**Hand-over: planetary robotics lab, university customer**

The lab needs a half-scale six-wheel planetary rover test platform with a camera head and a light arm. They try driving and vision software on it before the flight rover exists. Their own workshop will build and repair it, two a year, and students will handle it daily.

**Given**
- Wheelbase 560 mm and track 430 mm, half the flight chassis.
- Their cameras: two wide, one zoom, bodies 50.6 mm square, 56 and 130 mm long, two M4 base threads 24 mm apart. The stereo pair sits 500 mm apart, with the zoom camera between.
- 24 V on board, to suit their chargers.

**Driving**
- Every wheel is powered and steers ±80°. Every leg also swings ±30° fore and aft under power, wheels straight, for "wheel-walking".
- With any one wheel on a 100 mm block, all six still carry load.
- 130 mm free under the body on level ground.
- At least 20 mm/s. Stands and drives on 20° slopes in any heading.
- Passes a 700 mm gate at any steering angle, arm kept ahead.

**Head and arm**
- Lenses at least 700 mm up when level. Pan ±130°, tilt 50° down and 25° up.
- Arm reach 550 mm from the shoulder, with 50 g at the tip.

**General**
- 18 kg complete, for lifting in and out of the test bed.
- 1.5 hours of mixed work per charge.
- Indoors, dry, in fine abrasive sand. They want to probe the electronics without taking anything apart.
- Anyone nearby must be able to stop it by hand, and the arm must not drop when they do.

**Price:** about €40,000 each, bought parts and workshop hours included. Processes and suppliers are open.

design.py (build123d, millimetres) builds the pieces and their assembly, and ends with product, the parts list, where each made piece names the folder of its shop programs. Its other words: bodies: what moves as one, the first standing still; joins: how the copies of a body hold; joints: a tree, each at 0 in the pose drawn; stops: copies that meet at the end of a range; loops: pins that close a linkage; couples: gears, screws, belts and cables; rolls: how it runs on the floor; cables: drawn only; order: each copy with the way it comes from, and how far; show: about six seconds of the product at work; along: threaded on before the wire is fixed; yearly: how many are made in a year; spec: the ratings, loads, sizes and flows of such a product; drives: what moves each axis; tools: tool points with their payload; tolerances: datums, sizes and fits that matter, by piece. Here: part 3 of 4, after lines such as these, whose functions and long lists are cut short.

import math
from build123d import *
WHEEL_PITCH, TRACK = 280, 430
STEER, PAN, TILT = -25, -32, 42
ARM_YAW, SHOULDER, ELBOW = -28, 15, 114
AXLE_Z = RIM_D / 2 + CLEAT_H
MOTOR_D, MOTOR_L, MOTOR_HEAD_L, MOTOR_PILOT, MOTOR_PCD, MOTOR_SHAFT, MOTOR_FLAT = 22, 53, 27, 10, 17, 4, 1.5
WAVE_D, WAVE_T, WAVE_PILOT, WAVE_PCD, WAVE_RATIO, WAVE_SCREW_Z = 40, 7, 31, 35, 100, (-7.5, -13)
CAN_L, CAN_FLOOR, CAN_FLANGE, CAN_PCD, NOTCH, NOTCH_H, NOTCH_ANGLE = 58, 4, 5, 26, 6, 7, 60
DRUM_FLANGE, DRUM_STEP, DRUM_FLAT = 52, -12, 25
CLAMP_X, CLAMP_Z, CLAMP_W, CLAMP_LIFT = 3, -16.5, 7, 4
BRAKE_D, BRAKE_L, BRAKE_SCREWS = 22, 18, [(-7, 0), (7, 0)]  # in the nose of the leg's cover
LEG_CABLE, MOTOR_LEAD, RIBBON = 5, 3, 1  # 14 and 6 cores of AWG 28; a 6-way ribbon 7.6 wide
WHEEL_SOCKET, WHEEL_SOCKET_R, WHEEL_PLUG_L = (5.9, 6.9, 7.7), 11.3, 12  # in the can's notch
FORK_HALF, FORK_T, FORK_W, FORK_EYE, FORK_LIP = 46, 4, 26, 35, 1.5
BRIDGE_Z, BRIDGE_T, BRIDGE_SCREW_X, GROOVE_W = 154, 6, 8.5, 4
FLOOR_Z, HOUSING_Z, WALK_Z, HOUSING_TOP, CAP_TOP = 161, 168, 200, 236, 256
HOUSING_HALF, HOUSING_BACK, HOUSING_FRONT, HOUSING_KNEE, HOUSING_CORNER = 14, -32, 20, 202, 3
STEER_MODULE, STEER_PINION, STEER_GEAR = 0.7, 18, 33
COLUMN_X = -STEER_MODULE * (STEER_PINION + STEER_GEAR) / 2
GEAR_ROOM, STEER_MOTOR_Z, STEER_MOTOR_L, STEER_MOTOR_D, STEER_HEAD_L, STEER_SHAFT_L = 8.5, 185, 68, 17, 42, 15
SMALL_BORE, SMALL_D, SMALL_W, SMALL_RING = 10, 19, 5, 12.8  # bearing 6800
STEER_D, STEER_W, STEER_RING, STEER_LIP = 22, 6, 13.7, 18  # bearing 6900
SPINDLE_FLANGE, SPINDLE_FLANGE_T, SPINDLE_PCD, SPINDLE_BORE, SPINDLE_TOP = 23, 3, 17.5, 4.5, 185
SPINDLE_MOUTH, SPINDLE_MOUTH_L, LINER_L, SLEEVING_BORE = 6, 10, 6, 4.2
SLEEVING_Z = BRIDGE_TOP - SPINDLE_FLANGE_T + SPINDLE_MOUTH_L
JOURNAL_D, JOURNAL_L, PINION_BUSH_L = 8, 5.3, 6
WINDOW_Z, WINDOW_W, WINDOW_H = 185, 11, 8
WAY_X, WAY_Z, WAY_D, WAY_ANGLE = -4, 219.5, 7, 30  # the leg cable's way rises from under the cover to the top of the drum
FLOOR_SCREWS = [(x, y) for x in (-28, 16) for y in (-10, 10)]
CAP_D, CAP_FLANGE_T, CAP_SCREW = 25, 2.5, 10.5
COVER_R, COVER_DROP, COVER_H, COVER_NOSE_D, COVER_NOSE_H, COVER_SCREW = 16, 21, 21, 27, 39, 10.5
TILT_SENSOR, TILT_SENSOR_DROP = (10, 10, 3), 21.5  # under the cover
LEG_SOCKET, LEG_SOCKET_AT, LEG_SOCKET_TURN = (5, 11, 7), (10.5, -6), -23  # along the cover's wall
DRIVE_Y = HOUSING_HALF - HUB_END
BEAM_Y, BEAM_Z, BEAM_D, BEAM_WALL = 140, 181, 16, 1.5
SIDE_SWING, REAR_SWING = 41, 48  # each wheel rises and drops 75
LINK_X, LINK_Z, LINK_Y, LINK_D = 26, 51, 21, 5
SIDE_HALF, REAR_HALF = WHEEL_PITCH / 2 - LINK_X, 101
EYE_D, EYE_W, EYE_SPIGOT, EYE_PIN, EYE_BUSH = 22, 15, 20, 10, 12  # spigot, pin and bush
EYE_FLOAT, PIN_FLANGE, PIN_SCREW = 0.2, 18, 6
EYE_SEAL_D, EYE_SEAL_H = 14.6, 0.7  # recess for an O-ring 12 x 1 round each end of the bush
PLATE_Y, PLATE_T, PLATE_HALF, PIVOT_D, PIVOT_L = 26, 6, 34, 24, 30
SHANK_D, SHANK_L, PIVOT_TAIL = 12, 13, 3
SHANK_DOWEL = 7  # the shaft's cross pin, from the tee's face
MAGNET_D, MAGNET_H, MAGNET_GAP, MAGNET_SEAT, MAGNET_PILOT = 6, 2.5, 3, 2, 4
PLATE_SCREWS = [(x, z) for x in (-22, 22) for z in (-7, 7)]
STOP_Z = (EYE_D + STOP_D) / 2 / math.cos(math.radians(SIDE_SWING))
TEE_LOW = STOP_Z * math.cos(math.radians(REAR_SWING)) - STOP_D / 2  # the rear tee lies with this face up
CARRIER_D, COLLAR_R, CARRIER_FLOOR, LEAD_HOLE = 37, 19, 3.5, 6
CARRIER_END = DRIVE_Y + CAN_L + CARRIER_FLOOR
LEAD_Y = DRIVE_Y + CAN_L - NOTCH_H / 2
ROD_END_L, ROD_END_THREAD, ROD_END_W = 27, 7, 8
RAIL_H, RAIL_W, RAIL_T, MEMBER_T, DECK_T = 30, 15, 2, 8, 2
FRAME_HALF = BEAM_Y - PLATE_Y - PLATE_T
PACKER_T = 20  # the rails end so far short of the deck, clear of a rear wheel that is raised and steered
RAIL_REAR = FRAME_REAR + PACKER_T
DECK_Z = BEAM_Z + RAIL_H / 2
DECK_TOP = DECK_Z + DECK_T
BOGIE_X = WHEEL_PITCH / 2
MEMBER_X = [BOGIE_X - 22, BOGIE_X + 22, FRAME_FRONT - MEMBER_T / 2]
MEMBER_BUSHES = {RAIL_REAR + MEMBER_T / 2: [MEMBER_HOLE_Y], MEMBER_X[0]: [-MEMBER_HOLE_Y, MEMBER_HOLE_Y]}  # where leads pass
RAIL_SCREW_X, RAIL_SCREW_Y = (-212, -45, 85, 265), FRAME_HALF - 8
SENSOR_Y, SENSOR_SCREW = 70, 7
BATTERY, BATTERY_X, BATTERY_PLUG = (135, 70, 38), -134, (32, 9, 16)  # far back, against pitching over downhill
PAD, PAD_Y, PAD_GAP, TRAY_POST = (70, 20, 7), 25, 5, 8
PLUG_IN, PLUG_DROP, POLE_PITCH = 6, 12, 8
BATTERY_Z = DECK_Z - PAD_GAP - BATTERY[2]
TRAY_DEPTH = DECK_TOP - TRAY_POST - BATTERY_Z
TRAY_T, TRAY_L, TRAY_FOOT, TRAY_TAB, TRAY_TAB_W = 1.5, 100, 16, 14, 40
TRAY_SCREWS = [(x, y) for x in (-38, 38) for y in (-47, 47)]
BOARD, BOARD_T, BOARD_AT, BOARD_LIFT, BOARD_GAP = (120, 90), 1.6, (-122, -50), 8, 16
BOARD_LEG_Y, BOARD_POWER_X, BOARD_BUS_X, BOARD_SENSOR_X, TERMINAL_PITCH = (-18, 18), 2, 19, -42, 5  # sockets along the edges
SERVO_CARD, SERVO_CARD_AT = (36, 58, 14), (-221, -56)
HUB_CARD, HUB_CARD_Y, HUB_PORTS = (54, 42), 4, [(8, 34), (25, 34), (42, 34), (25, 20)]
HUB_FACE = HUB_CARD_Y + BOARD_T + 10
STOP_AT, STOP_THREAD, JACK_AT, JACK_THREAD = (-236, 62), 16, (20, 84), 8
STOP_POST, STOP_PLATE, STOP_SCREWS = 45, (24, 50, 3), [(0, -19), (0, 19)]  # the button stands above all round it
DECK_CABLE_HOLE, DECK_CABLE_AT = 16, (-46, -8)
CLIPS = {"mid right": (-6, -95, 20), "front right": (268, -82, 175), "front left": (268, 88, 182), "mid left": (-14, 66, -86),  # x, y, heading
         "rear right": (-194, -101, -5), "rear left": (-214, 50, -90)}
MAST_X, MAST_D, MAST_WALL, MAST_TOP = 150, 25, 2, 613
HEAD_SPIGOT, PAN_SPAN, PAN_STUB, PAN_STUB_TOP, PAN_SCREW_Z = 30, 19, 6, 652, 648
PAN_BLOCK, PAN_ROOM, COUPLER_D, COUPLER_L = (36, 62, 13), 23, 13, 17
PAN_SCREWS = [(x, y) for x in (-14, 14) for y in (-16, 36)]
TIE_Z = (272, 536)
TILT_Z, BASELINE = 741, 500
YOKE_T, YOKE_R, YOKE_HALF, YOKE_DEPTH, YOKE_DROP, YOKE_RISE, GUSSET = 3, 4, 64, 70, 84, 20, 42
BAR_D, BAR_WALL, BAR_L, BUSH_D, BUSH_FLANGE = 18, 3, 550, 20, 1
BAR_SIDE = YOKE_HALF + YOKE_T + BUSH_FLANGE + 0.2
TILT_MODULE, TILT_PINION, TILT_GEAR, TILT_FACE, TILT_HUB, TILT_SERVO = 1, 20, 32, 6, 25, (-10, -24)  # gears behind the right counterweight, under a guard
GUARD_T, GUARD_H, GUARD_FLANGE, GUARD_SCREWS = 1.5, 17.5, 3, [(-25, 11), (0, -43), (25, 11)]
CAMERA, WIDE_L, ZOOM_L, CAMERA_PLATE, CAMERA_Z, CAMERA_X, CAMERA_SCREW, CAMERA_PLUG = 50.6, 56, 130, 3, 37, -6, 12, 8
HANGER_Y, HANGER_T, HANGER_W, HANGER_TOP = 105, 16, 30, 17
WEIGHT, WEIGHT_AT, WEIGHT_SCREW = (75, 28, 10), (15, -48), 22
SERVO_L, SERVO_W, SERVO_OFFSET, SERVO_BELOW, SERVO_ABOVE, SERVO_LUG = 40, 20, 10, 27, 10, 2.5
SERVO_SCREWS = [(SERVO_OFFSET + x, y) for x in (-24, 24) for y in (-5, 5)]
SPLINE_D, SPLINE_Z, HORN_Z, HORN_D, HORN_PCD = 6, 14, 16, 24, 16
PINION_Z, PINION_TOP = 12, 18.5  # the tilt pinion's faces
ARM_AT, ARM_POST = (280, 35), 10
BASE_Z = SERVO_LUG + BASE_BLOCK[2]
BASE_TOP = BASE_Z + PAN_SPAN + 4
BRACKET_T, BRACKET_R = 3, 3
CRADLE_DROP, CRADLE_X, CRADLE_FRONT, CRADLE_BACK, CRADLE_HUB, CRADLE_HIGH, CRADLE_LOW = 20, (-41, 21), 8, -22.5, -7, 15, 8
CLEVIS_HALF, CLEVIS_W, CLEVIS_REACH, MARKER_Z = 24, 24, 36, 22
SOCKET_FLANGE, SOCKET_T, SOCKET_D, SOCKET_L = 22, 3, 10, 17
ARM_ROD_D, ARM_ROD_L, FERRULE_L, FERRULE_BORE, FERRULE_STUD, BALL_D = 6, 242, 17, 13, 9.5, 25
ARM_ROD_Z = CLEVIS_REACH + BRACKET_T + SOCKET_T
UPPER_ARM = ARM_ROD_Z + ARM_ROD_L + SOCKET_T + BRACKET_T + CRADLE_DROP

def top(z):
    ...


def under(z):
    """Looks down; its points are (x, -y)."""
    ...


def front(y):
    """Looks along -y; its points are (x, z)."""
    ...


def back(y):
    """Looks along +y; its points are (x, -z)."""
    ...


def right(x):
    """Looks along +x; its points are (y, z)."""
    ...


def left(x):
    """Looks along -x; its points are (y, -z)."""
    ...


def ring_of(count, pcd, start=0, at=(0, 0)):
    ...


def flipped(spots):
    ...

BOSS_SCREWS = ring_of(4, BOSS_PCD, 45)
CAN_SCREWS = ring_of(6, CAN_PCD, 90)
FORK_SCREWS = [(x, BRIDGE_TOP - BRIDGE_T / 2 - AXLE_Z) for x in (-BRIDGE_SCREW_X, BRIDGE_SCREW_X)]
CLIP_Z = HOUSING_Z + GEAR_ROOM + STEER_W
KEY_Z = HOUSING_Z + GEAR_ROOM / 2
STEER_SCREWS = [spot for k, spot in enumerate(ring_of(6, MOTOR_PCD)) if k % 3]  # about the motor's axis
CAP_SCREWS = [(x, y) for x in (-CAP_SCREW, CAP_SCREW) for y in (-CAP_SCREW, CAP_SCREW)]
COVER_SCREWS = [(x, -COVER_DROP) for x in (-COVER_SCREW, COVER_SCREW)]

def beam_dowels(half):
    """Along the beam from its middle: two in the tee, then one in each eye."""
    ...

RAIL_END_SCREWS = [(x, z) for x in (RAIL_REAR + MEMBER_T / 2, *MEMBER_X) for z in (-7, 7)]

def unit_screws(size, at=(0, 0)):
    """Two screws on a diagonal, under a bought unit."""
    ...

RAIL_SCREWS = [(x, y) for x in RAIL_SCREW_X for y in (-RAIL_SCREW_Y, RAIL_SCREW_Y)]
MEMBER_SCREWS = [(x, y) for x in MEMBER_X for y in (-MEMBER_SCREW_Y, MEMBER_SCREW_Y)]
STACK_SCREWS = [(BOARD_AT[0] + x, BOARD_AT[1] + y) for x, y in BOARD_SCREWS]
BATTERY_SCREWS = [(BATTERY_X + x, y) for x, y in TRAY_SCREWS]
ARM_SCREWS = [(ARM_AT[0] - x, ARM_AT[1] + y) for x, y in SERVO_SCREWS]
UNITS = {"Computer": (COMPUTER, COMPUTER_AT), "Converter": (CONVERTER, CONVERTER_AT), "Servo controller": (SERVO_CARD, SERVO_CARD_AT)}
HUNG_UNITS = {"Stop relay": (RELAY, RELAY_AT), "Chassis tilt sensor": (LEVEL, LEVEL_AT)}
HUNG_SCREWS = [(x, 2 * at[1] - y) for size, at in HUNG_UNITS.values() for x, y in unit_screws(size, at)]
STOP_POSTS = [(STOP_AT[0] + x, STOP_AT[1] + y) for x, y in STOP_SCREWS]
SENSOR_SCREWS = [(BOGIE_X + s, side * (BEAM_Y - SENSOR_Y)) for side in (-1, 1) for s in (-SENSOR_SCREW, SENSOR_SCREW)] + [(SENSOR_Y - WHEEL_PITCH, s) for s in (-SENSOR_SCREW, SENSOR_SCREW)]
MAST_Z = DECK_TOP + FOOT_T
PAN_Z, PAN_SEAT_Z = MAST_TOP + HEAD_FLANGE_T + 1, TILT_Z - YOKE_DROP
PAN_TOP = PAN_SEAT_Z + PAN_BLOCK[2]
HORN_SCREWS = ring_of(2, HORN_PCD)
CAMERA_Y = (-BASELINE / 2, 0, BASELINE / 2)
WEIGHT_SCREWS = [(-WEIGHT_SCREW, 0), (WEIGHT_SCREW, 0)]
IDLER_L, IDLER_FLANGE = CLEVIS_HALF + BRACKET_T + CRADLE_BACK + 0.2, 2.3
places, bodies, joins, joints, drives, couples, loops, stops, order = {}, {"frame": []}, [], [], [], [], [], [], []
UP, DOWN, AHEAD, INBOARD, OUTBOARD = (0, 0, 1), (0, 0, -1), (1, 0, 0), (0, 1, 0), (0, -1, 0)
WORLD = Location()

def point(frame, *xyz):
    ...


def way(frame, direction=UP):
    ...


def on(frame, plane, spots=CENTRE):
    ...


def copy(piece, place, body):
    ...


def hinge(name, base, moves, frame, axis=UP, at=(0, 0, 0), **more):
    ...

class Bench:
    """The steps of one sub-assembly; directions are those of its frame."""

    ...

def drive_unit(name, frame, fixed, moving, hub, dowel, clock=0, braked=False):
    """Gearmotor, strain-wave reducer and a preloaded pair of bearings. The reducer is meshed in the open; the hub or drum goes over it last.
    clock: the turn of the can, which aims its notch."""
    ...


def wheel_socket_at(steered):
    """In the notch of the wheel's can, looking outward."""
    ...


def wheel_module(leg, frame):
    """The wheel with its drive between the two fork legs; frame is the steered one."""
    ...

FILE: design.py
def leg_module(leg, frame, hand, rear):
    """Steering housing, walk drive, carrier, fork and wheel. In frame, y runs inboard; hand 1 has its motor column toward -x."""
    body, fork, carrier, rotor, suffix = leg + " leg", leg + " fork", leg + " carrier", leg + " steer rotor", " A" if hand > 0 else " B"
    steered, turned_round = frame * Rot(0, 0, STEER), frame * Rot(0, 0, 90 - 90 * hand)
    column, walk = turned_round * Pos(COLUMN_X, 0), frame * Pos(0, 0, WALK_Z)

    spindle = Bench(leg + " spindle", frame)
    shaft = spindle.put("Steering spindle", steered, fork)
    liner = spindle.put("Lead liner", frame * Pos(0, 0, SLEEVING_Z - LINER_L), fork, DOWN, 15)
    sleeving = spindle.put("Spindle sleeving", frame * Pos(0, 0, SLEEVING_Z), fork, UP, 30)
    floor = spindle.put("Housing floor", turned_round, body, UP)
    step = spindle.put("Pinion bush", column * Pos(0, 0, HOUSING_Z - PINION_BUSH_L), body, UP, 10)
    lower = spindle.bearing(6900, frame * Pos(0, 0, HOUSING_Z - STEER_W), fork, body, UP)
    spindle.put("Spindle key", steered * right(SMALL_BORE / 2 - 1.8).location * Pos(0, KEY_Z), fork, AHEAD, 10, steered)
    gear = spindle.put("Steering gear", steered * Pos(0, 0, HOUSING_Z), fork, UP)
    phase = (180 - STEER_GEAR * (STEER + 90 * hand - 270)) / STEER_PINION  # a gap faces the gear's tooth
    pinion_at = column * Pos(0, 0, HOUSING_Z) * Rot(0, 0, phase)
    pinion = spindle.put("Steering pinion", pinion_at, rotor, UP)
    upper = spindle.bearing(6900, frame * Pos(0, 0, HOUSING_Z + GEAR_ROOM), fork, body, UP)
    clip = spindle.put("Circlip", frame * Pos(0, 0, CLIP_Z), fork, UP, 10)
    magnet = spindle.put("Ring magnet", frame * Pos(0, 0, SPINDLE_TOP), fork, UP, 10)

    unit = Bench(leg + " module", frame)
    housing = unit.put("Steering housing" + suffix, frame, body)
    collar = unit.put("Pinion bush", column * Pos(0, 0, HOUSING_Z + GEAR_ROOM), body, DOWN, 20)
    motor = unit.step([copy("Steering gearmotor", column * under(STEER_MOTOR_Z).location, body), copy("Steering gearmotor shaft", pinion_at * under(STEER_MOTOR_Z - HOUSING_Z).location, rotor)], UP, 80)
    unit.screws("Countersunk screw M2.5x12", on(column, under(HOUSING_Z + GEAR_ROOM), STEER_SCREWS), body)
    unit.take(spindle, DOWN)
    unit.screws("Countersunk screw M2.5x10", on(turned_round, under(FLOOR_Z), FLOOR_SCREWS), body)
    unit.put("Motor cap", column * Pos(0, 0, HOUSING_TOP), body, UP)
    unit.screws("Cap screw M2x6", on(column, top(HOUSING_TOP + CAP_FLANGE_T), CAP_SCREWS), body)
    hall = unit.put("Steering sensor", frame * Pos(0, -9.5, WINDOW_Z), body, OUTBOARD, 20)
    unit.put("Fork bridge", steered * Pos(0, 0, BRIDGE_Z), fork, DOWN)  # the wheel's lead is threaded up the spindle first; its plug stays with the fork
    unit.screws("Countersunk screw M3x6", on(steered, under(BRIDGE_Z), ring_of(4, SPINDLE_PCD, 45)), fork)
    joins.extend([[lower[0], shaft, "press"], [upper[0], shaft, "press"]])  # k5 seats, drawn at their nominal size
    joins.extend([[lower[1], floor, "press"], [step, floor, "press"], [collar, housing, "press"], [clip, shaft, "snap"], [magnet, shaft, "glue"], [liner, shaft, "glue"], [sleeving, shaft, "glue"], [hall, housing, "glue"]])

    drive = walk * back(DRIVE_Y).location
    walker, _, walk_motor, walk_mesh = drive_unit(leg + " walk", drive, carrier, body, "Walk drum", "Dowel 3x12", NOTCH_ANGLE + 90 + 90 * hand, True)
    holder = walker.put(("Rear carrier" if rear else "Side carrier") + suffix, walk, carrier, UP, 50)
    walker.screws("Countersunk screw M2x10", on(walk, back(CARRIER_END), CAN_SCREWS), carrier)
    outlet = turned_round * Pos(0, hand * LEAD_Y, WALK_Z) * left(-COLLAR_R).location
    bush = walker.put("Lead bush", outlet, carrier, UP, 10, outlet)
    unit.take(walker, INBOARD, 70)
    unit.screws("Cap screw M3x35", on(walk, front(-HOUSING_HALF), BOSS_SCREWS), body)
    clamp_at = turned_round * Pos(CLAMP_X, hand * (DRIVE_Y + CLAMP_Z), WALK_Z + DRUM_FLAT)
    unit.put("Cable clamp", clamp_at, body, UP, 10)
    unit.screws("Button screw M3x6", on(clamp_at, top(1)), body)
    cover_at = walk * front(-HOUSING_HALF).location
    level = unit.put("Leg tilt sensor", cover_at * Pos(0, -TILT_SENSOR_DROP), body, OUTBOARD, 10)
    junction = cover_at * Pos(hand * LEG_SOCKET_AT[0], LEG_SOCKET_AT[1]) * Rot(0, 0, hand * LEG_SOCKET_TURN)
    leg_socket = unit.put("Leg socket", junction, body, OUTBOARD, 10)
    mate = unit.put("Leg plug", junction * Pos(0, 0, LEG_SOCKET[2]), body, OUTBOARD, 10)
    lid, brake_at = Bench(leg + " cover", cover_at), cover_at * Pos(0, 0, COVER_NOSE_H - 2 - BRAKE_L)
    lid.put("Sensor cover", cover_at, body)
    lid.step([copy("Walk brake", brake_at, body), copy("Walk brake hub", brake_at * Pos(0, 0, 0.5), leg + " walk rotor")], DOWN)
    lid.screws("Countersunk screw M2x6", on(cover_at, top(COVER_NOSE_H), BRAKE_SCREWS), body)
    unit.take(lid, OUTBOARD)
    unit.screws("Cap screw M2.5x25", on(cover_at, top(COVER_H), COVER_SCREWS), body)
    joins.extend([[bush, holder, "press"], [level, housing, "glue"], [leg_socket, housing, "glue"]])  # the rubber bush is drawn squeezed

    wheel, inlet = wheel_module(leg, steered)
    unit.take(wheel, DOWN)
    ends = [(x, AXLE_Z + z) for x, z in FORK_SCREWS]
    unit.screws("Countersunk screw M3x10", on(steered, front(-FORK_HALF - FORK_T), ends), fork)
    unit.screws("Countersunk screw M3x10", on(steered, back(FORK_HALF + FORK_T), flipped(ends)), fork)
    plug_at = wheel_socket_at(steered) * Pos(0, 0, WHEEL_SOCKET[2])
    joins.extend([[unit.put("Wheel plug", plug_at, fork, UP, 8, plug_at), inlet, "press"], [mate, leg_socket, "press"]])  # held by their contacts

    hinge(leg + " walk", carrier, body, drive, range=[-45, 45])
    hinge(leg + " steer", body, fork, frame, at=(0, 0, HOUSING_Z + 3), range=[-90 - STEER, 90 - STEER])
    hinge(rotor, body, rotor, column, at=(0, 0, HOUSING_Z + 3))
    couples.append({"follows": leg + " walk rotor", "drive": leg + " walk", "ratio": -WAVE_RATIO, "between": walk_mesh, "unit": True})
    couples.append({"follows": rotor, "drive": leg + " steer", "ratio": -STEER_GEAR / STEER_PINION, "between": [pinion, gear]})
    drives.append({"joint": leg + " walk", "by": walk_motor, "rated": 8, "peak": 10, "speed": 10, "brake": True})
    drives.append({"joint": leg + " steer", "by": motor, "rated": 3, "peak": 4.5, "speed": 18, "brake": False})
    legs[leg] = (frame, steered, hand)
    return unit


def bogie(name, frame, half, kind, ends):
    """Pivot, beam and two parallelogram links. ends: the legs at -x and +x, each with its frame and hand."""
    beam, rear = name + " beam", kind == "Rear"
    swing = REAR_SWING if rear else SIDE_SWING
    pivot = Bench(name + " pivot", frame)
    plate = pivot.put("Pivot plate", frame, "frame")
    axis = frame * back(PLATE_Y).location
    pivot.put("Pivot spacer", axis * Pos(0, 0, PIVOT_L / 2), "frame", INBOARD)
    pivot.screws("Set screw M3x3", on(frame, under(-PIVOT_D / 2), [(0, -PLATE_Y - PIVOT_L / 2)]), "frame")
    rings = [pivot.bearing(6800, axis, beam, "frame", OUTBOARD), pivot.bearing(6800, axis * Pos(0, 0, PIVOT_L - SMALL_W), beam, "frame", INBOARD)]
    stop = pivot.put("Dowel 8x16", frame * front(PLATE_Y + PLATE_T).location * Pos(0, STOP_Z), "frame", OUTBOARD, 20)
    if rear:
        pivot.put("Rear packer", frame * front(PLATE_Y + PLATE_T + PACKER_T).location, "frame", INBOARD)
    rover.take(pivot, OUTBOARD, frame=frame)
    rover.screws("Countersunk screw M4x35" if rear else "Countersunk screw M4x16", on(frame, front(PLATE_Y), PLATE_SCREWS), "frame")

    arm = Bench(beam, frame)
    tee_at = frame * Rot(0, 180 * rear, 0)
    tee = arm.put("Beam tee", tee_at, beam)
    axle = arm.put("Pivot shaft", axis, beam, INBOARD, 20)
    cross_pin = arm.put("Dowel 3x20", tee_at * Pos(0, PLATE_Y - 1 - SHANK_DOWEL, (EYE_D / 2 - TEE_LOW - 20) / 2), beam, UP, 25)
    joins.extend([cross_pin, held, "press"] for held in (tee, axle))  # reamed through both, once the shaft is pressed home
    spar = arm.put(kind + " beam", frame * right(EYE_D / 2 - half).location, beam, AHEAD, 2 * half)
    joins.extend([[axle, tee, "press"], [spar, tee, "glue"], [stop, plate, "press"], *([outer, plate, "press"] for _, outer in rings)])
    for s, (leg, *_) in zip((-1, 1), ends):
        eye = arm.put("Beam eye", frame * Pos(s * half, 0) * Rot(0, -90 * s, 0), beam, (s, 0, 0))
        bush = arm.put("Eye bush", frame * back(-EYE_W / 2).location * Pos(s * half, 0), beam, OUTBOARD, 20)
        for plane in (back(EYE_W / 2 - EYE_SEAL_H), front(EYE_SEAL_H - EYE_W / 2)):
            joins.append([arm.put("Eye seal", frame * plane.location * Pos(s * half, 0), beam, plane.z_dir, 10), eye, "press"])  # drawn squeezed
        arm.put("Carrier pin", frame * back(0).location * Pos(s * half, 0), leg + " carrier", INBOARD, 25)
        joins.extend([[eye, spar, "glue"], [bush, eye, "press"]])
    for x, length in zip(beam_dowels(half), (20, 20, 16, 16)):  # driven in while the glue is wet
        joins.append([arm.put(f"Dowel 3x{length}", frame * back(-length / 2).location * Pos(x, 0), beam, OUTBOARD, 25), spar, "press"])
    rover.take(arm, OUTBOARD, 50, frame)
    clip = rover.put("Circlip", axis * Pos(0, 0, PIVOT_L), beam, INBOARD, 10, frame)
    holder = rover.put("Magnet holder", axis * Pos(0, 0, PIVOT_L + PIVOT_TAIL), beam, INBOARD, 10, frame)
    magnet = rover.put("Pivot magnet", axis * Pos(0, 0, PIVOT_L + PIVOT_TAIL + MAGNET_GAP), beam, INBOARD, 10, frame)
    joins.extend([[clip, axle, "snap"], [holder, axle, "glue"], [magnet, holder, "glue"]])
    hinge(name, "frame", beam, frame, INBOARD, range=[-swing, swing], holds_by="load")
    stops.extend({"joint": name, "at": s * swing, "between": [tee, stop]} for s in (-1, 1))
    bogies[name] = frame

    for s, (leg, leg_frame, hand) in zip((-1, 1), ends):
        link, carrier = leg + " link", leg + " carrier"
        rover.take(leg_module(leg, leg_frame, hand, rear), (s, 0, 0), 120, frame)
        pin_end = frame * front(-(EYE_W + EYE_FLOAT) / 2).location * Pos(s * half, 0)
        rover.put("Washer M6", pin_end, carrier, DOWN, 25, frame)
        rover.screws("Cap screw M6x30", on(pin_end, top(1.6)), carrier)
        rod = Bench(link, frame)
        middle = frame * Pos(s * (LINK_X + half / 2), LINK_Y, LINK_Z)
        rod.put(kind + " link", middle * Rot(0, 90, 0), link)
        for end, body in ((-s, "frame"), (s, carrier)):
            eye = middle * Pos(end * half / 2, 0) * Rot(0, 90 + 90 * end, 0) * Rot(90, 0, 0)
            rod.put("Lock nut M5", eye * right(ROD_END_L).location, link, (end, 0, 0), 20)
            rod.step([copy("Rod end", eye, link), copy("Rod end ball", eye, body)], (end, 0, 0), 20)
        rover.take(rod, UP, 40)
        for face, spot, body in ((front(LINK_Y - ROD_END_W / 2), (s * LINK_X, LINK_Z), "frame"), (back(LINK_Y + ROD_END_W / 2), (s * (LINK_X + half), -LINK_Z), carrier)):
            head = on(frame, face, [spot])
            rover.put("Washer M5", head[0] * Pos(0, 0, -ROD_END_W - 1), body, UP, 25)
            rover.screws("Button screw M5x14", head, body)
        hinge(carrier, beam, carrier, frame, INBOARD, (s * half, 0, 0))
        hinge(link, "frame", link, frame, INBOARD, (s * LINK_X, LINK_Y, LINK_Z))
        loops.append({"between": [link, carrier], "at": point(frame, s * (LINK_X + half), LINK_Y, LINK_Z), "axis": way(frame, INBOARD)})


def fit_servo(bench, frame, output, fixed, moving, direction, lug=SERVO_LUG):
    """A servo screwed on by its lugs; lug 0 if it hangs by their upper faces. output: its frame."""
    pair = bench.step([copy("Servo", frame, fixed), copy("Servo output", output, moving)], direction, 50, frame)
    bench.screws("Button screw M3x6", on(frame, top(lug) if lug else under(0), SERVO_SCREWS), fixed)
    return pair


def chassis_frame():
    rails = [Pos(0, -FRAME_HALF, BEAM_Z), Pos(0, FRAME_HALF, BEAM_Z) * Rot(180, 0, 0)]
    sides = [Bench(name, place) for name, place in zip(("right rail", "left rail"), rails)]
    for side, s in zip(sides, (-1, 1)):
        rail = side.put("Frame rail", side.frame, "frame")
        for place in on(WORLD, under(DECK_Z - RAIL_T), [(x, -s * RAIL_SCREW_Y) for x in RAIL_SCREW_X]):
            joins.append([side.lead("Clinch nut", place, "frame", WORLD, (0, 0, -3), (0, -20 * s, 0)), rail, "press"])
    rover.steps += sides[0].steps
    for piece, x in (("Rear member", RAIL_REAR + MEMBER_T / 2), *(("Cross member", x) for x in MEMBER_X)):
        member = rover.put(piece, Pos(0, 0, BEAM_Z) * right(x - MEMBER_T / 2).location, "frame", INBOARD, 20)
        for y in MEMBER_BUSHES.get(x, ()):
            joins.append([rover.put("Member bush", Pos(0, y, BEAM_Z) * right(x + MEMBER_T / 2).location, "frame", AHEAD, 10), member, "press"])  # drawn squeezed
    rover.take(sides[1], INBOARD, 20)
    for rail in rails:
        rover.screws("Button screw M4x10", on(rail, front(0), RAIL_END_SCREWS[:2] + RAIL_END_SCREWS[-2:]), "frame")


def deck_and_electrics():
    deck, floor = Bench("deck"), Pos(0, 0, DECK_TOP)
    plate = deck.put("Deck", Pos(0, 0, DECK_Z), "frame")
    below = lambda spots: on(WORLD, under(DECK_Z), flipped(spots))
    posts = deck.step([copy("Tray post", place, "frame") for place in on(WORLD, under(DECK_TOP), flipped(BATTERY_SCREWS))], UP, 15)
    joins.extend([post, plate, "press"] for post in posts)
    joins.append([deck.put("Lead bush", floor * Pos(*STOP_AT), "frame", UP, 10), plate, "press"])  # drawn squeezed
    deck.step([copy("Stop post", place, "frame") for place in on(floor, top(0), STOP_POSTS)], UP, 20)
    deck.screws("Button screw M3x6", below(STOP_POSTS), "frame")
    stand, switch = Bench("stop"), floor * Pos(*STOP_AT, STOP_POST + STOP_PLATE[2])
    stand.put("Stop plate", floor * Pos(*STOP_AT, STOP_POST), "frame")
    stand.step([copy("Stop switch", switch, "frame"), copy("Stop button", switch, "frame")], UP, 50)
    stand.put("Switch nut", switch * Pos(0, 0, -STOP_PLATE[2] - 3), "frame", DOWN)
    deck.take(stand, UP, 50)
    deck.screws("Button screw M3x8", on(switch, top(0), STOP_SCREWS), "frame")
    for name, (size, at) in HUNG_UNITS.items():
        deck.put(name, Pos(*at) * under(DECK_Z).location, "frame", DOWN)
    deck.screws("Button screw M3x6", on(floor, top(0), HUNG_SCREWS), "frame")
    deck.put("Charge socket", floor * Pos(*JACK_AT), "frame", UP, 20)
    deck.put("Socket nut", floor * Pos(*JACK_AT, -DECK_T - 4), "frame", DOWN, 20)
    joins.append([deck.put("Deck bush", floor * Pos(*DECK_CABLE_AT), "frame", UP, 10), plate, "press"])  # drawn squeezed
    for name, (size, at) in UNITS.items():
        deck.put(name, floor * Pos(*at), "frame", UP)
        deck.screws("Button screw M3x6", below(unit_screws(size, at)), "frame")
    for level in range(3):
        z = BOARD_LIFT + level * (BOARD_T + BOARD_GAP)
        piece, length = ("Board post", BOARD_GAP) if level else ("Board foot", BOARD_LIFT)
        deck.step([copy(piece, place, "frame") for place in on(floor, top(z - length), STACK_SCREWS)], UP, 20)
        if not level:
            deck.screws("Button screw M3x5", below(STACK_SCREWS), "frame")
        deck.put("Driver board", floor * Pos(*BOARD_AT, z), "frame", UP)
    z += BOARD_T
    deck.put("FireWire hub", floor * Pos(STACK_SCREWS[0][0], BOARD_AT[1], z), "frame", UP)
    deck.screws("Button screw M3x8", on(floor, top(z + 1.6), STACK_SCREWS[:2]) + on(floor, top(z), STACK_SCREWS[2:]), "frame")
    deck.step([copy("Arm post", place, "frame") for place in on(floor, top(0), ARM_SCREWS)], UP, 20)
    deck.screws("Button screw M3x6", below(ARM_SCREWS), "frame")
    deck.step([copy("Bogie sensor", frame * Pos(0, SENSOR_Y, RAIL_H / 2), "frame") for frame in bogies.values()], DOWN)
    deck.screws("Button screw M3x8", on(floor, top(0), SENSOR_SCREWS), "frame")
    for x, y, heading in CLIPS.values():
        joins.append([deck.put("Cable clip", floor * Pos(x, y) * Rot(0, 0, heading), "frame", UP, 10), plate, "glue"])
    for y in (-PAD_Y, PAD_Y):
        joins.append([deck.put("Battery pad", Pos(BATTERY_X, y) * under(DECK_Z).location, "frame", DOWN, 10), plate, "glue"])  # 7 thick, squeezed to 5
    rover.take(deck, UP, 60)
    rover.screws("Button screw M3x6", on(floor, top(0), RAIL_SCREWS), "frame")
    pack, bed = Bench("battery"), Pos(BATTERY_X, 0, BATTERY_Z) * Rot(0, 0, 180)
    pack.put("Battery tray", bed * Pos(0, 0, -TRAY_T), "frame")
    cells = pack.put("Battery", bed, "frame", UP, 50)
    rover.take(pack, DOWN, 60)
    rover.screws("Button screw M3x6", on(bed, under(TRAY_DEPTH - TRAY_T), TRAY_SCREWS), "frame")
    inlet = bed * Pos(0, 0, BATTERY[2] - PLUG_DROP) * left(PLUG_IN - BATTERY[0] / 2).location
    joins.append([rover.put("Battery plug", inlet, "frame", UP, 10, inlet), cells, "press"])  # held by its contacts
    rover.screws("Button screw M4x10", on(floor, top(0), MEMBER_SCREWS[4:]), "frame")


PAN_FRAME = Pos(MAST_X, 0, TILT_Z) * Rot(0, 0, PAN)
TILT_FRAME = PAN_FRAME * Rot(0, TILT, 0)
PAN_SERVO = PAN_FRAME * Rot(0, 0, 90) * under(PAN_TOP + SERVO_LUG - TILT_Z).location
TILT_SERVO_AT = PAN_FRAME * front(SERVO_LUG - YOKE_HALF).location * Pos(*TILT_SERVO)

def mast_and_head():
    mast, axis, post = Pos(MAST_X, 0, 0), Pos(MAST_X, 0, 0) * Rot(0, 0, PAN), Bench("mast")
    foot = post.put("Mast foot", Pos(BOGIE_X, 0, DECK_TOP), "frame")
    pole = post.put("Mast", mast * Pos(0, 0, MAST_Z), "frame", UP)
    neck = post.put("Mast head", axis, "frame", UP)
    rover.take(post, UP)
    rover.screws("Button screw M4x16", on(WORLD, top(MAST_Z), MEMBER_SCREWS[:4]), "frame")

    turret = Bench("yoke", PAN_FRAME)
    yoke = turret.put("Yoke", PAN_FRAME, "yoke")
    for turn in (0, 180):
        for x in (-YOKE_DEPTH / 2, YOKE_DEPTH / 2 - YOKE_T):
            corner = PAN_FRAME * Rot(0, 0, turn) * right(x).location * Pos(-YOKE_HALF, -YOKE_DROP)
            joins.append([turret.put("Yoke gusset", corner, "yoke", UP, 110), yoke, "weld"])  # TIG
    housing = turret.put("Pan housing", axis, "yoke", UP, 110)
    turret.screws("Cap screw M3x16", on(axis, top(PAN_TOP), PAN_SCREWS), "yoke")
    rings = [turret.bearing(6800, axis * Pos(0, 0, PAN_Z + PAN_SPAN - SMALL_W), "frame", "yoke", DOWN)]
    turret.put("Pan spacer", axis * Pos(0, 0, PAN_Z + SMALL_W), "yoke", DOWN)
    turret.put("Neck spacer", axis * Pos(0, 0, PAN_Z + SMALL_W), "frame", DOWN)
    rings.append(turret.bearing(6800, axis * Pos(0, 0, PAN_Z), "frame", "yoke", DOWN))
    rover.take(turret, UP)
    rover.put("Pan washer", axis * Pos(0, 0, PAN_Z + PAN_SPAN), "frame", UP)
    rover.put("Thin nut M8", axis * Pos(0, 0, PAN_Z + PAN_SPAN + 1), "frame", UP)
    motor, coupler_at = Bench("pan servo", PAN_SERVO), PAN_SERVO * Rot(0, 0, 180)
    pan = motor.step([copy("Servo", PAN_SERVO, "yoke"), copy("Servo output", coupler_at, "frame")])
    motor.put("Servo coupler", coupler_at, "frame", UP, 10)
    motor.screws("Button screw M3x6", on(PAN_SERVO, top(HORN_Z)), "frame")
    rover.take(motor, UP)
    rover.screws("Button screw M3x8", on(PAN_SERVO, under(0), SERVO_SCREWS), "yoke")
    rover.screws("Set screw M4x4", on(axis, left(-COUPLER_D / 2), [(0, -PAN_SCREW_Z)]), "frame")
    joins.extend([[pole, foot, "glue"], [neck, pole, "glue"], *([outer, housing, "press"] for _, outer in rings)])

    head = Bench("head", PAN_FRAME)
    line = math.degrees(math.atan2(TILT_SERVO[1], TILT_SERVO[0]))
    pinion_at = TILT_SERVO_AT * Rot(0, 0, line + 180 + (180 - TILT_GEAR * (90 - TILT - line)) / TILT_PINION)
    tilt = fit_servo(head, TILT_SERVO_AT, pinion_at, "yoke", "tilt rotor", DOWN, 0)
    bushes = [head.put("Bar bush", PAN_FRAME * plane.location, "yoke", plane.z_dir) for plane in (front(-YOKE_HALF - YOKE_T), back(YOKE_HALF + YOKE_T))]
    bar = head.put("Camera bar", TILT_FRAME * back(-BAR_L / 2).location, "head", OUTBOARD, BAR_L)
    gear_at = TILT_FRAME * front(-BAR_SIDE).location * Rot(0, 0, 90)
    gear = head.put("Tilt gear", gear_at, "head", OUTBOARD, 220)
    cross_pin = head.put("Dowel 3x24", gear_at * right(-12).location * Pos(0, TILT_FACE / 2), "head", AHEAD, 30, gear_at)
    pinion = head.put("Tilt pinion", pinion_at, "tilt rotor", OUTBOARD)
    head.screws("Button screw M3x10", on(pinion_at, top(PINION_TOP)), "tilt rotor")
    guard_at = PAN_FRAME * front(-YOKE_HALF - YOKE_T).location
    head.put("Tilt guard", guard_at, "yoke", OUTBOARD, 220)
    head.screws("Button screw M3x6", on(guard_at, top(GUARD_FLANGE), GUARD_SCREWS), "yoke")
    collar_at = TILT_FRAME * back(BAR_SIDE).location
    head.put("Bar collar", collar_at, "head", INBOARD, 220)
    head.screws("Set screw M3x3", on(collar_at, right(BAR_D / 2 + 3), [(0, TILT_FACE / 2)]), "head")
    for s in (-1, 1):
        hanger = TILT_FRAME * front(s * HANGER_Y + HANGER_T / 2).location
        balance = Bench("left weight" if s > 0 else "right weight")
        balance.put("Weight hanger", hanger, "head")
        for weight in (hanger * Pos(*WEIGHT_AT, HANGER_T), hanger * Pos(*WEIGHT_AT) * Rot(180, 0, 0)):
            balance.put("Counterweight", weight, "head", UP, 20, weight)
            balance.screws("Countersunk screw M4x16", on(weight, top(WEIGHT[2]), WEIGHT_SCREWS), "head")
        head.take(balance, (0, s, 0), 200)
        head.screws("Set screw M4x8", on(hanger, back(HANGER_TOP), [(0, -HANGER_T / 2)]), "head")
    for y in CAMERA_Y:
        seat, kind, length = TILT_FRAME * Pos(0, y), "Wide" if y else "Zoom", WIDE_L if y else ZOOM_L
        camera, inset = seat * Pos(0, 0, CAMERA_Z), length / 2 - CAMERA_PLATE
        head.put("Camera saddle", seat, "head", UP, 30, seat)
        parts = [copy(f"{kind} camera", camera, "head"), copy(f"{kind} camera front", camera * right(CAMERA_X + inset).location, "head"),
                 copy(f"{kind} camera back", camera * left(CAMERA_X - inset).location, "head")]
        head.step(parts, UP, 30, seat)
        head.screws("Cap screw M4x25", on(seat, under(-BAR_D / 2), [(0, -CAMERA_SCREW), (0, CAMERA_SCREW)]), "head")
        if y:
            head.put("Lens", camera * right(CAMERA_X + length / 2 + 2).location, "head", AHEAD, 20, seat)
    for plane in (front(-BAR_L / 2), back(BAR_L / 2)):
        joins.append([head.put("Bar cap", TILT_FRAME * plane.location, "head", plane.z_dir, 12), bar, "press"])
    rover.steps += head.steps
    for z, turn in zip(TIE_Z, (8, 25)):
        tie = copy("Cable tie", mast * Pos(0, 0, z) * Rot(0, 0, turn), "frame")
        rover.steps.append({"put": [tie], "in_place": "tied"})
        joins.append([tie, pole, "tie"])
    joins.extend([[cross_pin, gear, "press"], *([bush, yoke, "press"] for bush in bushes)])
    hinge("pan", "frame", "yoke", PAN_FRAME, at=(0, 0, PAN_Z + PAN_SPAN / 2 - TILT_Z), range=[-150 - PAN, 150 - PAN])
    hinge("tilt", "yoke", "head", PAN_FRAME, INBOARD, range=[-30 - TILT, 60 - TILT])
    hinge("tilt rotor", "yoke", "tilt rotor", pinion_at, DOWN, (0, 0, PINION_Z))
    couples.append({"follows": "tilt rotor", "drive": "tilt", "ratio": -TILT_GEAR / TILT_PINION, "between": [pinion, gear]})
    drives.append({"joint": "pan", "by": pan, "rated": 1.5, "peak": 2.9, "speed": 60, "brake": False})
    drives.append({"joint": "tilt", "by": tilt, "rated": 2.2, "peak": 4.3, "speed": 60, "brake": False})


BASE_SERVO = Pos(*ARM_AT, DECK_TOP + ARM_POST) * Rot(0, 0, 180)
SHOULDER_FRAME = Pos(*ARM_AT, DECK_TOP + ARM_POST + BASE_TOP + BRACKET_T + CRADLE_DROP) * Rot(0, 0, ARM_YAW) * Pos(0, -CRADLE_HUB)
UPPER_FRAME = SHOULDER_FRAME * Rot(0, SHOULDER, 0)
ELBOW_FRAME = UPPER_FRAME * Pos(0, -CRADLE_HUB, UPPER_ARM)
FORE_FRAME = ELBOW_FRAME * Rot(0, ELBOW, 0)
IN_CRADLE = back(CRADLE_FRONT).location * Rot(0, 0, 180)


def arm_joint(name, cradle, frame, angle, fixed, moving, reach):
    """A servo in its cradle, the clevis on horn and idler, and the rod that it carries."""
    rover.put("Servo cradle", cradle, fixed, UP, 30, cradle)
    rover.screws("Button screw M3x6", on(cradle, top(-CRADLE_DROP), [(x, CRADLE_HUB) for x, _ in HORN_SCREWS]), fixed)
    horn_at = frame * IN_CRADLE
    pair = fit_servo(rover, cradle * IN_CRADLE, horn_at, fixed, moving, UP)
    rover.put("Servo horn", horn_at, moving, UP, 10, horn_at)
    link = Bench(moving, frame)
    link.put("Arm clevis", frame, moving)
    socket = link.put("Rod socket", frame * Pos(0, 0, CLEVIS_REACH + BRACKET_T) * Rot(0, 0, 90), moving, UP)
    link.screws("Button screw M3x6", on(frame, under(CLEVIS_REACH), ring_of(2, HORN_PCD, 90)), moving)
    rod = link.put("Arm rod", frame * Pos(0, 0, ARM_ROD_Z), moving, UP)
    if name == "shoulder":
        end = link.put("Rod socket", frame * under(ARM_ROD_Z + ARM_ROD_L + SOCKET_T).location, moving, UP)
    else:
        end = link.put("Tip ferrule", frame * Pos(0, 0, ARM_ROD_Z + ARM_ROD_L - FERRULE_BORE), moving, UP)
        link.put("Tip ball", frame * Pos(0, 0, ARM_ROD_Z + ARM_ROD_L - FERRULE_BORE + FERRULE_L), moving, UP)
        tie = copy("Tip tie", frame * Pos(0, 0, ARM_ROD_Z + ARM_ROD_L - FERRULE_BORE / 2), moving)
        link.steps.append({"put": [tie], "in_place": "tied"})
        joins.append([tie, end, "tie"])
    rover.take(link, UP, 50, frame)
    outside = CLEVIS_HALF + BRACKET_T
    rover.screws("Button screw M3x6", on(frame, back(outside), HORN_SCREWS), moving)
    rover.screws("Button screw M3x6", on(horn_at, top(HORN_Z)), moving)
    rover.put("Idler bush", cradle * front(CRADLE_BACK).location, fixed, OUTBOARD, 10, cradle)
    rover.screws("Button screw M3x10", on(cradle, front(CRADLE_BACK - IDLER_L - IDLER_FLANGE)), fixed)
    if name == "elbow":
        for plane, z in ((front(-outside), MARKER_Z), (back(outside), -MARKER_Z)):
            rover.put("Marker", on(frame, plane, [(0, z)])[0], moving, plane.z_dir, 10, frame)
    joins.extend([[rod, socket, "glue"], [rod, end, "glue"]])
    hinge(name, fixed, moving, frame, INBOARD, range=[reach[0] - angle, reach[1] - angle])
    drives.append({"joint": name, "by": pair, "rated": 1.5, "peak": 2.9, "speed": 30, "brake": False})


def arm():
    hub_at = BASE_SERVO * Rot(0, 0, ARM_YAW)
    pair = rover.step([copy("Servo", BASE_SERVO, "frame"), copy("Servo output", hub_at, "arm base")], UP, 50)
    stand = Bench("arm stand", BASE_SERVO)
    base = stand.put("Arm base", BASE_SERVO, "frame")
    rings = [stand.bearing(6800, BASE_SERVO * Pos(0, 0, BASE_Z), "arm base", "frame", UP)]
    stand.put("Pan spacer", BASE_SERVO * Pos(0, 0, BASE_Z + SMALL_W), "frame", UP)
    stand.put("Neck spacer", BASE_SERVO * Pos(0, 0, BASE_Z + SMALL_W), "arm base", UP)
    rings.append(stand.bearing(6800, BASE_SERVO * Pos(0, 0, BASE_Z + PAN_SPAN - SMALL_W), "arm base", "frame", UP))
    shaft = stand.put("Hub shaft", hub_at, "arm base", UP)
    rover.take(stand, UP)
    rover.screws("Cap screw M3x18", on(BASE_SERVO, top(BASE_Z), SERVO_SCREWS), "frame")
    rover.screws("Button screw M3x6", on(BASE_SERVO, top(HORN_Z)), "arm base")
    joins.extend([outer, base, "press"] for _, outer in rings)
    joins.extend([inner, shaft, "press"] for inner, _ in rings)  # a k5 seat, drawn at its nominal size
    hinge("arm base", "frame", "arm base", BASE_SERVO, range=[-80 - ARM_YAW, 80 - ARM_YAW])
    drives.append({"joint": "arm base", "by": pair, "rated": 1.5, "peak": 2.9, "speed": 30, "brake": False})
    arm_joint("shoulder", SHOULDER_FRAME, UPPER_FRAME, SHOULDER, "arm base", "upper arm", (-45, 105))
    arm_joint("elbow", ELBOW_FRAME, FORE_FRAME, ELBOW, "upper arm", "forearm", (0, 150))


rover, legs, bogies, tyres = Bench("rover"), {}, {}, []
on_right = lambda x: Pos(x, -TRACK / 2)
on_left = lambda x: Pos(x, TRACK / 2) * Rot(0, 0, 180)
chassis_frame()
bogie("right bogie", Pos(BOGIE_X, -BEAM_Y, BEAM_Z), SIDE_HALF, "Side", [("mid right", on_right(0), 1), ("front right", on_right(WHEEL_PITCH), -1)])
bogie("left bogie", Pos(BOGIE_X, BEAM_Y, BEAM_Z) * Rot(0, 0, 180), SIDE_HALF, "Side", [("front left", on_left(WHEEL_PITCH), 1), ("mid left", on_left(0), -1)])
bogie("rear bogie", Pos(-WHEEL_PITCH, 0, BEAM_Z) * Rot(0, 0, -90), REAR_HALF, "Rear", [("rear left", on_left(-WHEEL_PITCH), -1), ("rear right", on_right(-WHEEL_PITCH), 1)])
deck_and_electrics()
mast_and_head()
arm()
order.extend(rover.steps)


# ---------------------------------------------------------------- harness
# Supply rails
#   24 V, 15 A  battery (21 to 29.4 V) with its fuse and on/off switch -> keyed plug -> the stop relay's input, and from there the converter.
#               The socket on the deck leads to the pack's own charging port.
#   24 V,  9 A  stop relay (soft start, two contacts in series) -> the three driver boards, 3 A fuse each.
#               The stop button's two contacts carry only the relay's coil current. It cuts the 18 chassis drives and drops the brakes at once;
#               3 s later, when the computer has laid the arm down, the relay's delayed contact shuts off the 6 V. The computer stays on.
#    6 V, 15 A  converter -> servo controller, with a 3 A resettable fuse at each port -> five servos
#   12 V,  2 A  converter -> FireWire hub -> three cameras, 8 W, each through its white lead
#    5 V,  4 A  converter -> computer and chassis tilt sensor; each driver board makes its own 5 V, 1 A, for its controllers, encoders and sensors
# Drivers and inputs
#   18 gear motors: a DRV8871 each, limited to 0.36 A (wheel, walk) or 0.19 A (steering), which keeps a stalled joint at its peak torque.
#     Their encoders, the steering sensor and the leg tilt sensor: the leg's controller.
#     The walk angle is the leg's tilt less the chassis' tilt, so it is known at any start; the encoder counts on from there.
#   6 walk brakes, 24 V 0.1 A, applied by their springs: a MOSFET each on the leg's board. 0.1 N m through 100:1 and the gearing's friction hold 17 N m,
#     more than the 15.8 N m of the wheel's rated thrust. The brake is let off only while the leg walks, and the wheel is then held to 3 N m.
#     The leg's grey 14-core cable ends in the plug under the cover; the walk motor's own lead runs beside it to the same plug on the board.
#   3 bogie sensors: one on each board, white lead.  Boards: I2C and watchdog from the computer, yellow lead.
#   Pan and tilt servos: violet leads; arm servos: brown, red and orange leads; all to the servo controller, which has a serial lead from the computer.
#     Each servo reports its angle, and starts from where it lies. The head is balanced; the arm, unpowered, falls.
# The controller walks a leg only as far as its steering and bogie angles leave room, and keeps the shoulder above -28 degrees while the arm backs on the mast;
# it walks the legs forward on a descent.
cables = []


def run(body, frame, *spots):
    return [(body, Vector(point(frame, *spot))) for spot in spots]


def fixed(*spots):
    return run("frame", WORLD, *spots)


def shifted(stations, by):
    return [(body, spot + Vector(by)) for body, spot in stations]


def cable(d, colour, *runs):
    stations = [station for part in runs for station in part]
    chords = [(b - a).normalized() for (_, a), (_, b) in zip(stations, stations[1:])]
    ways = [chords[0], *((a + b).normalized() for a, b in zip(chords, chords[1:])), chords[-1]]
    cables.append({"d": d, "finish": colour + " plastic", "through": [[body, [round(v, 2) for v in spot], [round(v, 3) for v in heading]] for (body, spot), heading in zip(stations, ways)]})


GREY_LEAD, WHITE_LEAD, VIOLET_LEAD, BROWN_LEAD, ORANGE_LEAD, YELLOW_LEAD, RED_LEAD, BLACK_LEAD = "#a9aaa5", "#e6e4dc", "#55306a", "#5a3a22", "#d08a3c", "#d8b820", "#a8201c", "black"
board_top = lambda level: DECK_TOP + BOARD_LIFT + BOARD_T + level * (BOARD_T + BOARD_GAP)
BOARD_FRONT, BOARD_SIDE, LYING = BOARD_AT[0] + BOARD[0] / 2, BOARD_AT[1] - BOARD[1] / 2, DECK_TOP + 3.4


def clip(leg):
    x, y, heading = CLIPS[leg]
    return [(x + s * math.cos(math.radians(heading)), y + s * math.sin(math.radians(heading)), LYING) for s in (-5, 5)]


def leg_harness(leg, level, plug, *over_deck):
    frame, steered, hand = legs[leg]
    body, fork, carrier = leg + " leg", leg + " fork", leg + " carrier"
    ahead, way_x, clamp_y, clamp_z = way(frame, AHEAD)[0], hand * WAY_X, DRIVE_Y + CLAMP_Z, WALK_Z + DRUM_FLAT + CLAMP_LIFT
    in_way = lambda aside, y: (way_x + hand * aside, y, WAY_Z + y * math.tan(math.radians(WAY_ANGLE)))
    covered = lambda *spots: run(body, frame, *((hand * x, -HOUSING_HALF - out, WALK_Z + z) for x, z, out in spots))
    socket = [(BOARD_FRONT + x, BOARD_AT[1] + BOARD_LEG_Y[plug], board_top(level) + 4.5) for x in (10, -3)]
    loop = run(body, frame, in_way(0.8, -HOUSING_HALF), in_way(0.8, 0), in_way(0.5, 7), (way_x, HOUSING_HALF, clamp_z - 1.1), (way_x, clamp_y - 3.5, clamp_z),
               (way_x, clamp_y + 1, clamp_z), (way_x, clamp_y + 6, clamp_z + 0.3), (way_x - 2 * ahead, 39, 238),
               (way_x / 2 - 6 * ahead, 43, 252), (-2 * ahead, 48, 268), (11 * ahead, 56, 271), (19 * ahead, 64, 257))
    across = [(-25 * hand, 75, 228)] if ahead * hand < 0 else [(11 * hand, 71, 238), (-15 * hand, 76, 225)]
    hanging = run(carrier, frame, (-34 * hand, 84, 170)) + run("frame", frame, (-49 * hand, 90, 159), (-62 * hand, 96, 178), (-57 * hand, 102, 203))  # slack for the bogie's swing
    cable(LEG_CABLE, GREY_LEAD, loop, run(carrier, frame, *across, (-28 * hand, 80, 196)), hanging, fixed(*over_deck, *socket))
    outlet = [(-x * hand, LEAD_Y, WALK_Z) for x in (MOTOR_D / 2, COLLAR_R, COLLAR_R + 4)]
    cable(MOTOR_LEAD, GREY_LEAD, run(carrier, frame, *outlet, (-32 * hand, LEAD_Y - 2, WALK_Z - 10)), shifted(hanging, way(frame, (0, 3, 3))), shifted(fixed(*over_deck), (0, 0, 4.1)), shifted(fixed(*socket), (0, 5, 0)))
    x, z, high = *LEG_SOCKET_AT, LEG_SOCKET[2]
    cable(3, BLACK_LEAD, run(body, frame, in_way(0.8, -HOUSING_HALF)), covered((-2, 8.5, 8), (4, 6, 14), (9.5, 0, 16), (x, z + 1.5, 14), (x, z + 1, high + 3.5)))  # its cores, out of their sheath
    plug_end = wheel_socket_at(steered) * Pos(0, 0, WHEEL_SOCKET[2] + WHEEL_PLUG_L)
    groove, outside = BRIDGE_Z + 2.7, FORK_HALF + FORK_T
    wheel = run(fork, plug_end, (0, 0, 0), (0, 0, 3)) + run(fork, steered, (15, 40, 115), (5, 39.5, 126), (0, 44, 134), (0, outside, 137.5), (0, outside + 7, 147), (0, outside, groove - 0.3), (0, 38, groove), (0, 20, groove),
                                                           (0, 8.5, groove), (0, 1.9, groove + 2.5), (0, -0.6, 165.5), (0, 0, 174))
    cable(MOTOR_LEAD, GREY_LEAD, wheel, run(body, frame, (0, 0.6, SPINDLE_TOP - 3), (0, -1.9, SPINDLE_TOP + 3.6), (0, -8.3, 191.3)), covered((0.5, -8.7, 0), (4, -8.7, 4.5), (x - 3.2, z - 2, 5)))
    cable(1.5, BLACK_LEAD, covered((3, -12, -2.5), (3, -11.5, 0), (4.5, -11, 2), (x - 3.7, z - 4, 2)))
    cable(1.5, BLACK_LEAD, covered((3, -TILT_SENSOR_DROP + 3, TILT_SENSOR[2]), (4.5, -16, 5), (x - 2.2, z - 5, 5)))
    cable(1.5, BLACK_LEAD, covered((5, -9, COVER_NOSE_H - 2 - BRAKE_L), (4.5, -13, 14), (5.5, -13.5, 8), (x - 1.5, z - 5.3, 6)))
    tail, head = hand * (COLUMN_X + STEER_MOTOR_D / 2), hand * (COLUMN_X + MOTOR_D / 2 + 0.7)
    column = [(tail, 0, CAP_TOP - 6), (tail + hand * 1.5, 0, CAP_TOP - 11), (tail + hand * 1.7, 0, HOUSING_TOP), (head, 0, STEER_MOTOR_Z + STEER_HEAD_L + 2), (head, -1, WAY_Z + 2.5), in_way(-2.3, -6), in_way(-2.4, -HOUSING_HALF)]
    cable(RIBBON, GREY_LEAD, run(body, frame, *column), covered((-5.5, 9, 4.5), (1, 9, 6), (9, 5, 5.5), (x + 2, z + 5, 4)))


def head_harness():
    beside = lambda angle, d, z: (MAST_X + (MAST_D + d + 0.2) / 2 * math.cos(math.radians(angle)), (MAST_D + d + 0.2) / 2 * math.sin(math.radians(angle)), z)
    loops = ([(-50, -250, 56), (-91, -244, 14), (-102, -224, -34), (-86, -188, -70), (-52, -138, -92), (-24, -82, -110)],
             [(-68, 0, 90), (-110, 0, 63), (-140, 0, 11), (-128, 0, -67), (-87, 0, -120)],
             [(-38, 244, 63), (-75, 214, 46), (-99, 170, 15), (-115, 100, -53), (-88, 48, -117)])
    for k, (y, loop) in enumerate(zip(CAMERA_Y, loops)):
        rear = CAMERA_X - (WIDE_L if y else ZOOM_L) / 2
        turn, port = 205 - 14 * k, (STACK_SCREWS[0][0] + HUB_PORTS[k][0], BOARD_AT[1] + HUB_FACE, board_top(2) + HUB_PORTS[k][1])
        down = fixed(beside(turn, 22, 585), beside(turn, 5, 556), *(beside(turn - 5 * max(0, n - 2), 3, z) for n, z in enumerate(range(540, 260, -30))), beside(turn - 35, 4, 252))
        coil = fixed((118, -12, 222), (118, -38, LYING + 6), (148, -52, LYING), (192, -44, LYING), (212, 14, LYING), (178, 66, LYING), (120, 62, LYING), (50, 28, LYING), (-8, 4, 222), (-50, -2, 262))
        cable(3, WHITE_LEAD, run("head", TILT_FRAME, *((rear - x, y, CAMERA_Z) for x in (-CAMERA_PLATE - 4, CAMERA_PLUG, CAMERA_PLUG + 4))), run("yoke", PAN_FRAME, *loop), down, shifted(coil, (3 * k, -4 * k, 2.5 * k)),
              fixed((port[0] + 22, port[1] + 26, port[2]), (port[0], port[1] + 8, port[2]), port))
    starts = (run("yoke", PAN_SERVO, (-10, 0, -22), (-16, 0, -22)) + run("yoke", PAN_FRAME, (-16, -20, -47), (-50, -15, -58), (-72, -8, -108)),
              run("yoke", TILT_SERVO_AT, (-10, 0, -22), (-20, 0, -22)) + run("yoke", PAN_FRAME, (-56, -32, -38), (-76, -18, -80), (-66, -10, -125)))
    for k, start in enumerate(starts):
        turn = 222 + 12 * k
        down = fixed(beside(turn - 20, 24, 580), beside(turn, 4, 554), *(beside(turn, 2.5, z) for z in range(540, 260, -30)), beside(turn, 4, 258))
        over = fixed((121, -40, 228), (85, -60, 209), (24, -60, 216), (-36, -50, 255), (-96, -40, 304), (-139, -42, 331), (-180, -52, 308), (-206, -62, 258))
        cable(2.5, VIOLET_LEAD, start, down, shifted(over, (0, -6 * k, 5 * k)), servo_port(k))


def servo_port(k):
    return fixed(*((SERVO_CARD_AT[0] + 14, SERVO_CARD_AT[1] + (-8, -16, 0, 8, 16)[k], DECK_TOP + SERVO_CARD[2] + z) for z in (14, 0)))


def arm_harness():
    starts = (run("frame", BASE_SERVO, (30, 0, -22), (34, 0, -20.5), (37.5, 0, -15), (38.5, 0, -9), (43, 0, -4.5)),
              run("arm base", SHOULDER_FRAME, (-30, -14, 0), (-44, -14, 0), (-62, -10, -14)),
              run("upper arm", ELBOW_FRAME, (-30, -14, 0), (-42, -13, -1), (-50, -2, -20), (-30, 18, -34))
              + run("upper arm", UPPER_FRAME, (12, 16, 268), (33, 10, 218), (17, 10, 148), (14, 12, 90), (24, 28, 48)) + run("arm base", SHOULDER_FRAME, (26, 46, -12)) + fixed((276, 76, LYING + 4)))
    for k, start in enumerate(starts):
        over = fixed((214, 44, LYING + 3), (170, 44, LYING - 1), (90, 40, LYING - 1), (20, -8, LYING + 4), (-34, -22, 262), (-100, -22, 308), (-134, -30, 340 + 3 * k), (-166, -36, 326), (-200, -44, 268))
        for core, colour in enumerate((BROWN_LEAD, RED_LEAD, ORANGE_LEAD), -1):
            cable(1.2, colour, shifted(start + shifted(over, (-4 * k, 5 * k, 2 * k)) + servo_port(k + 2), (0.6 * core, core, 0)))
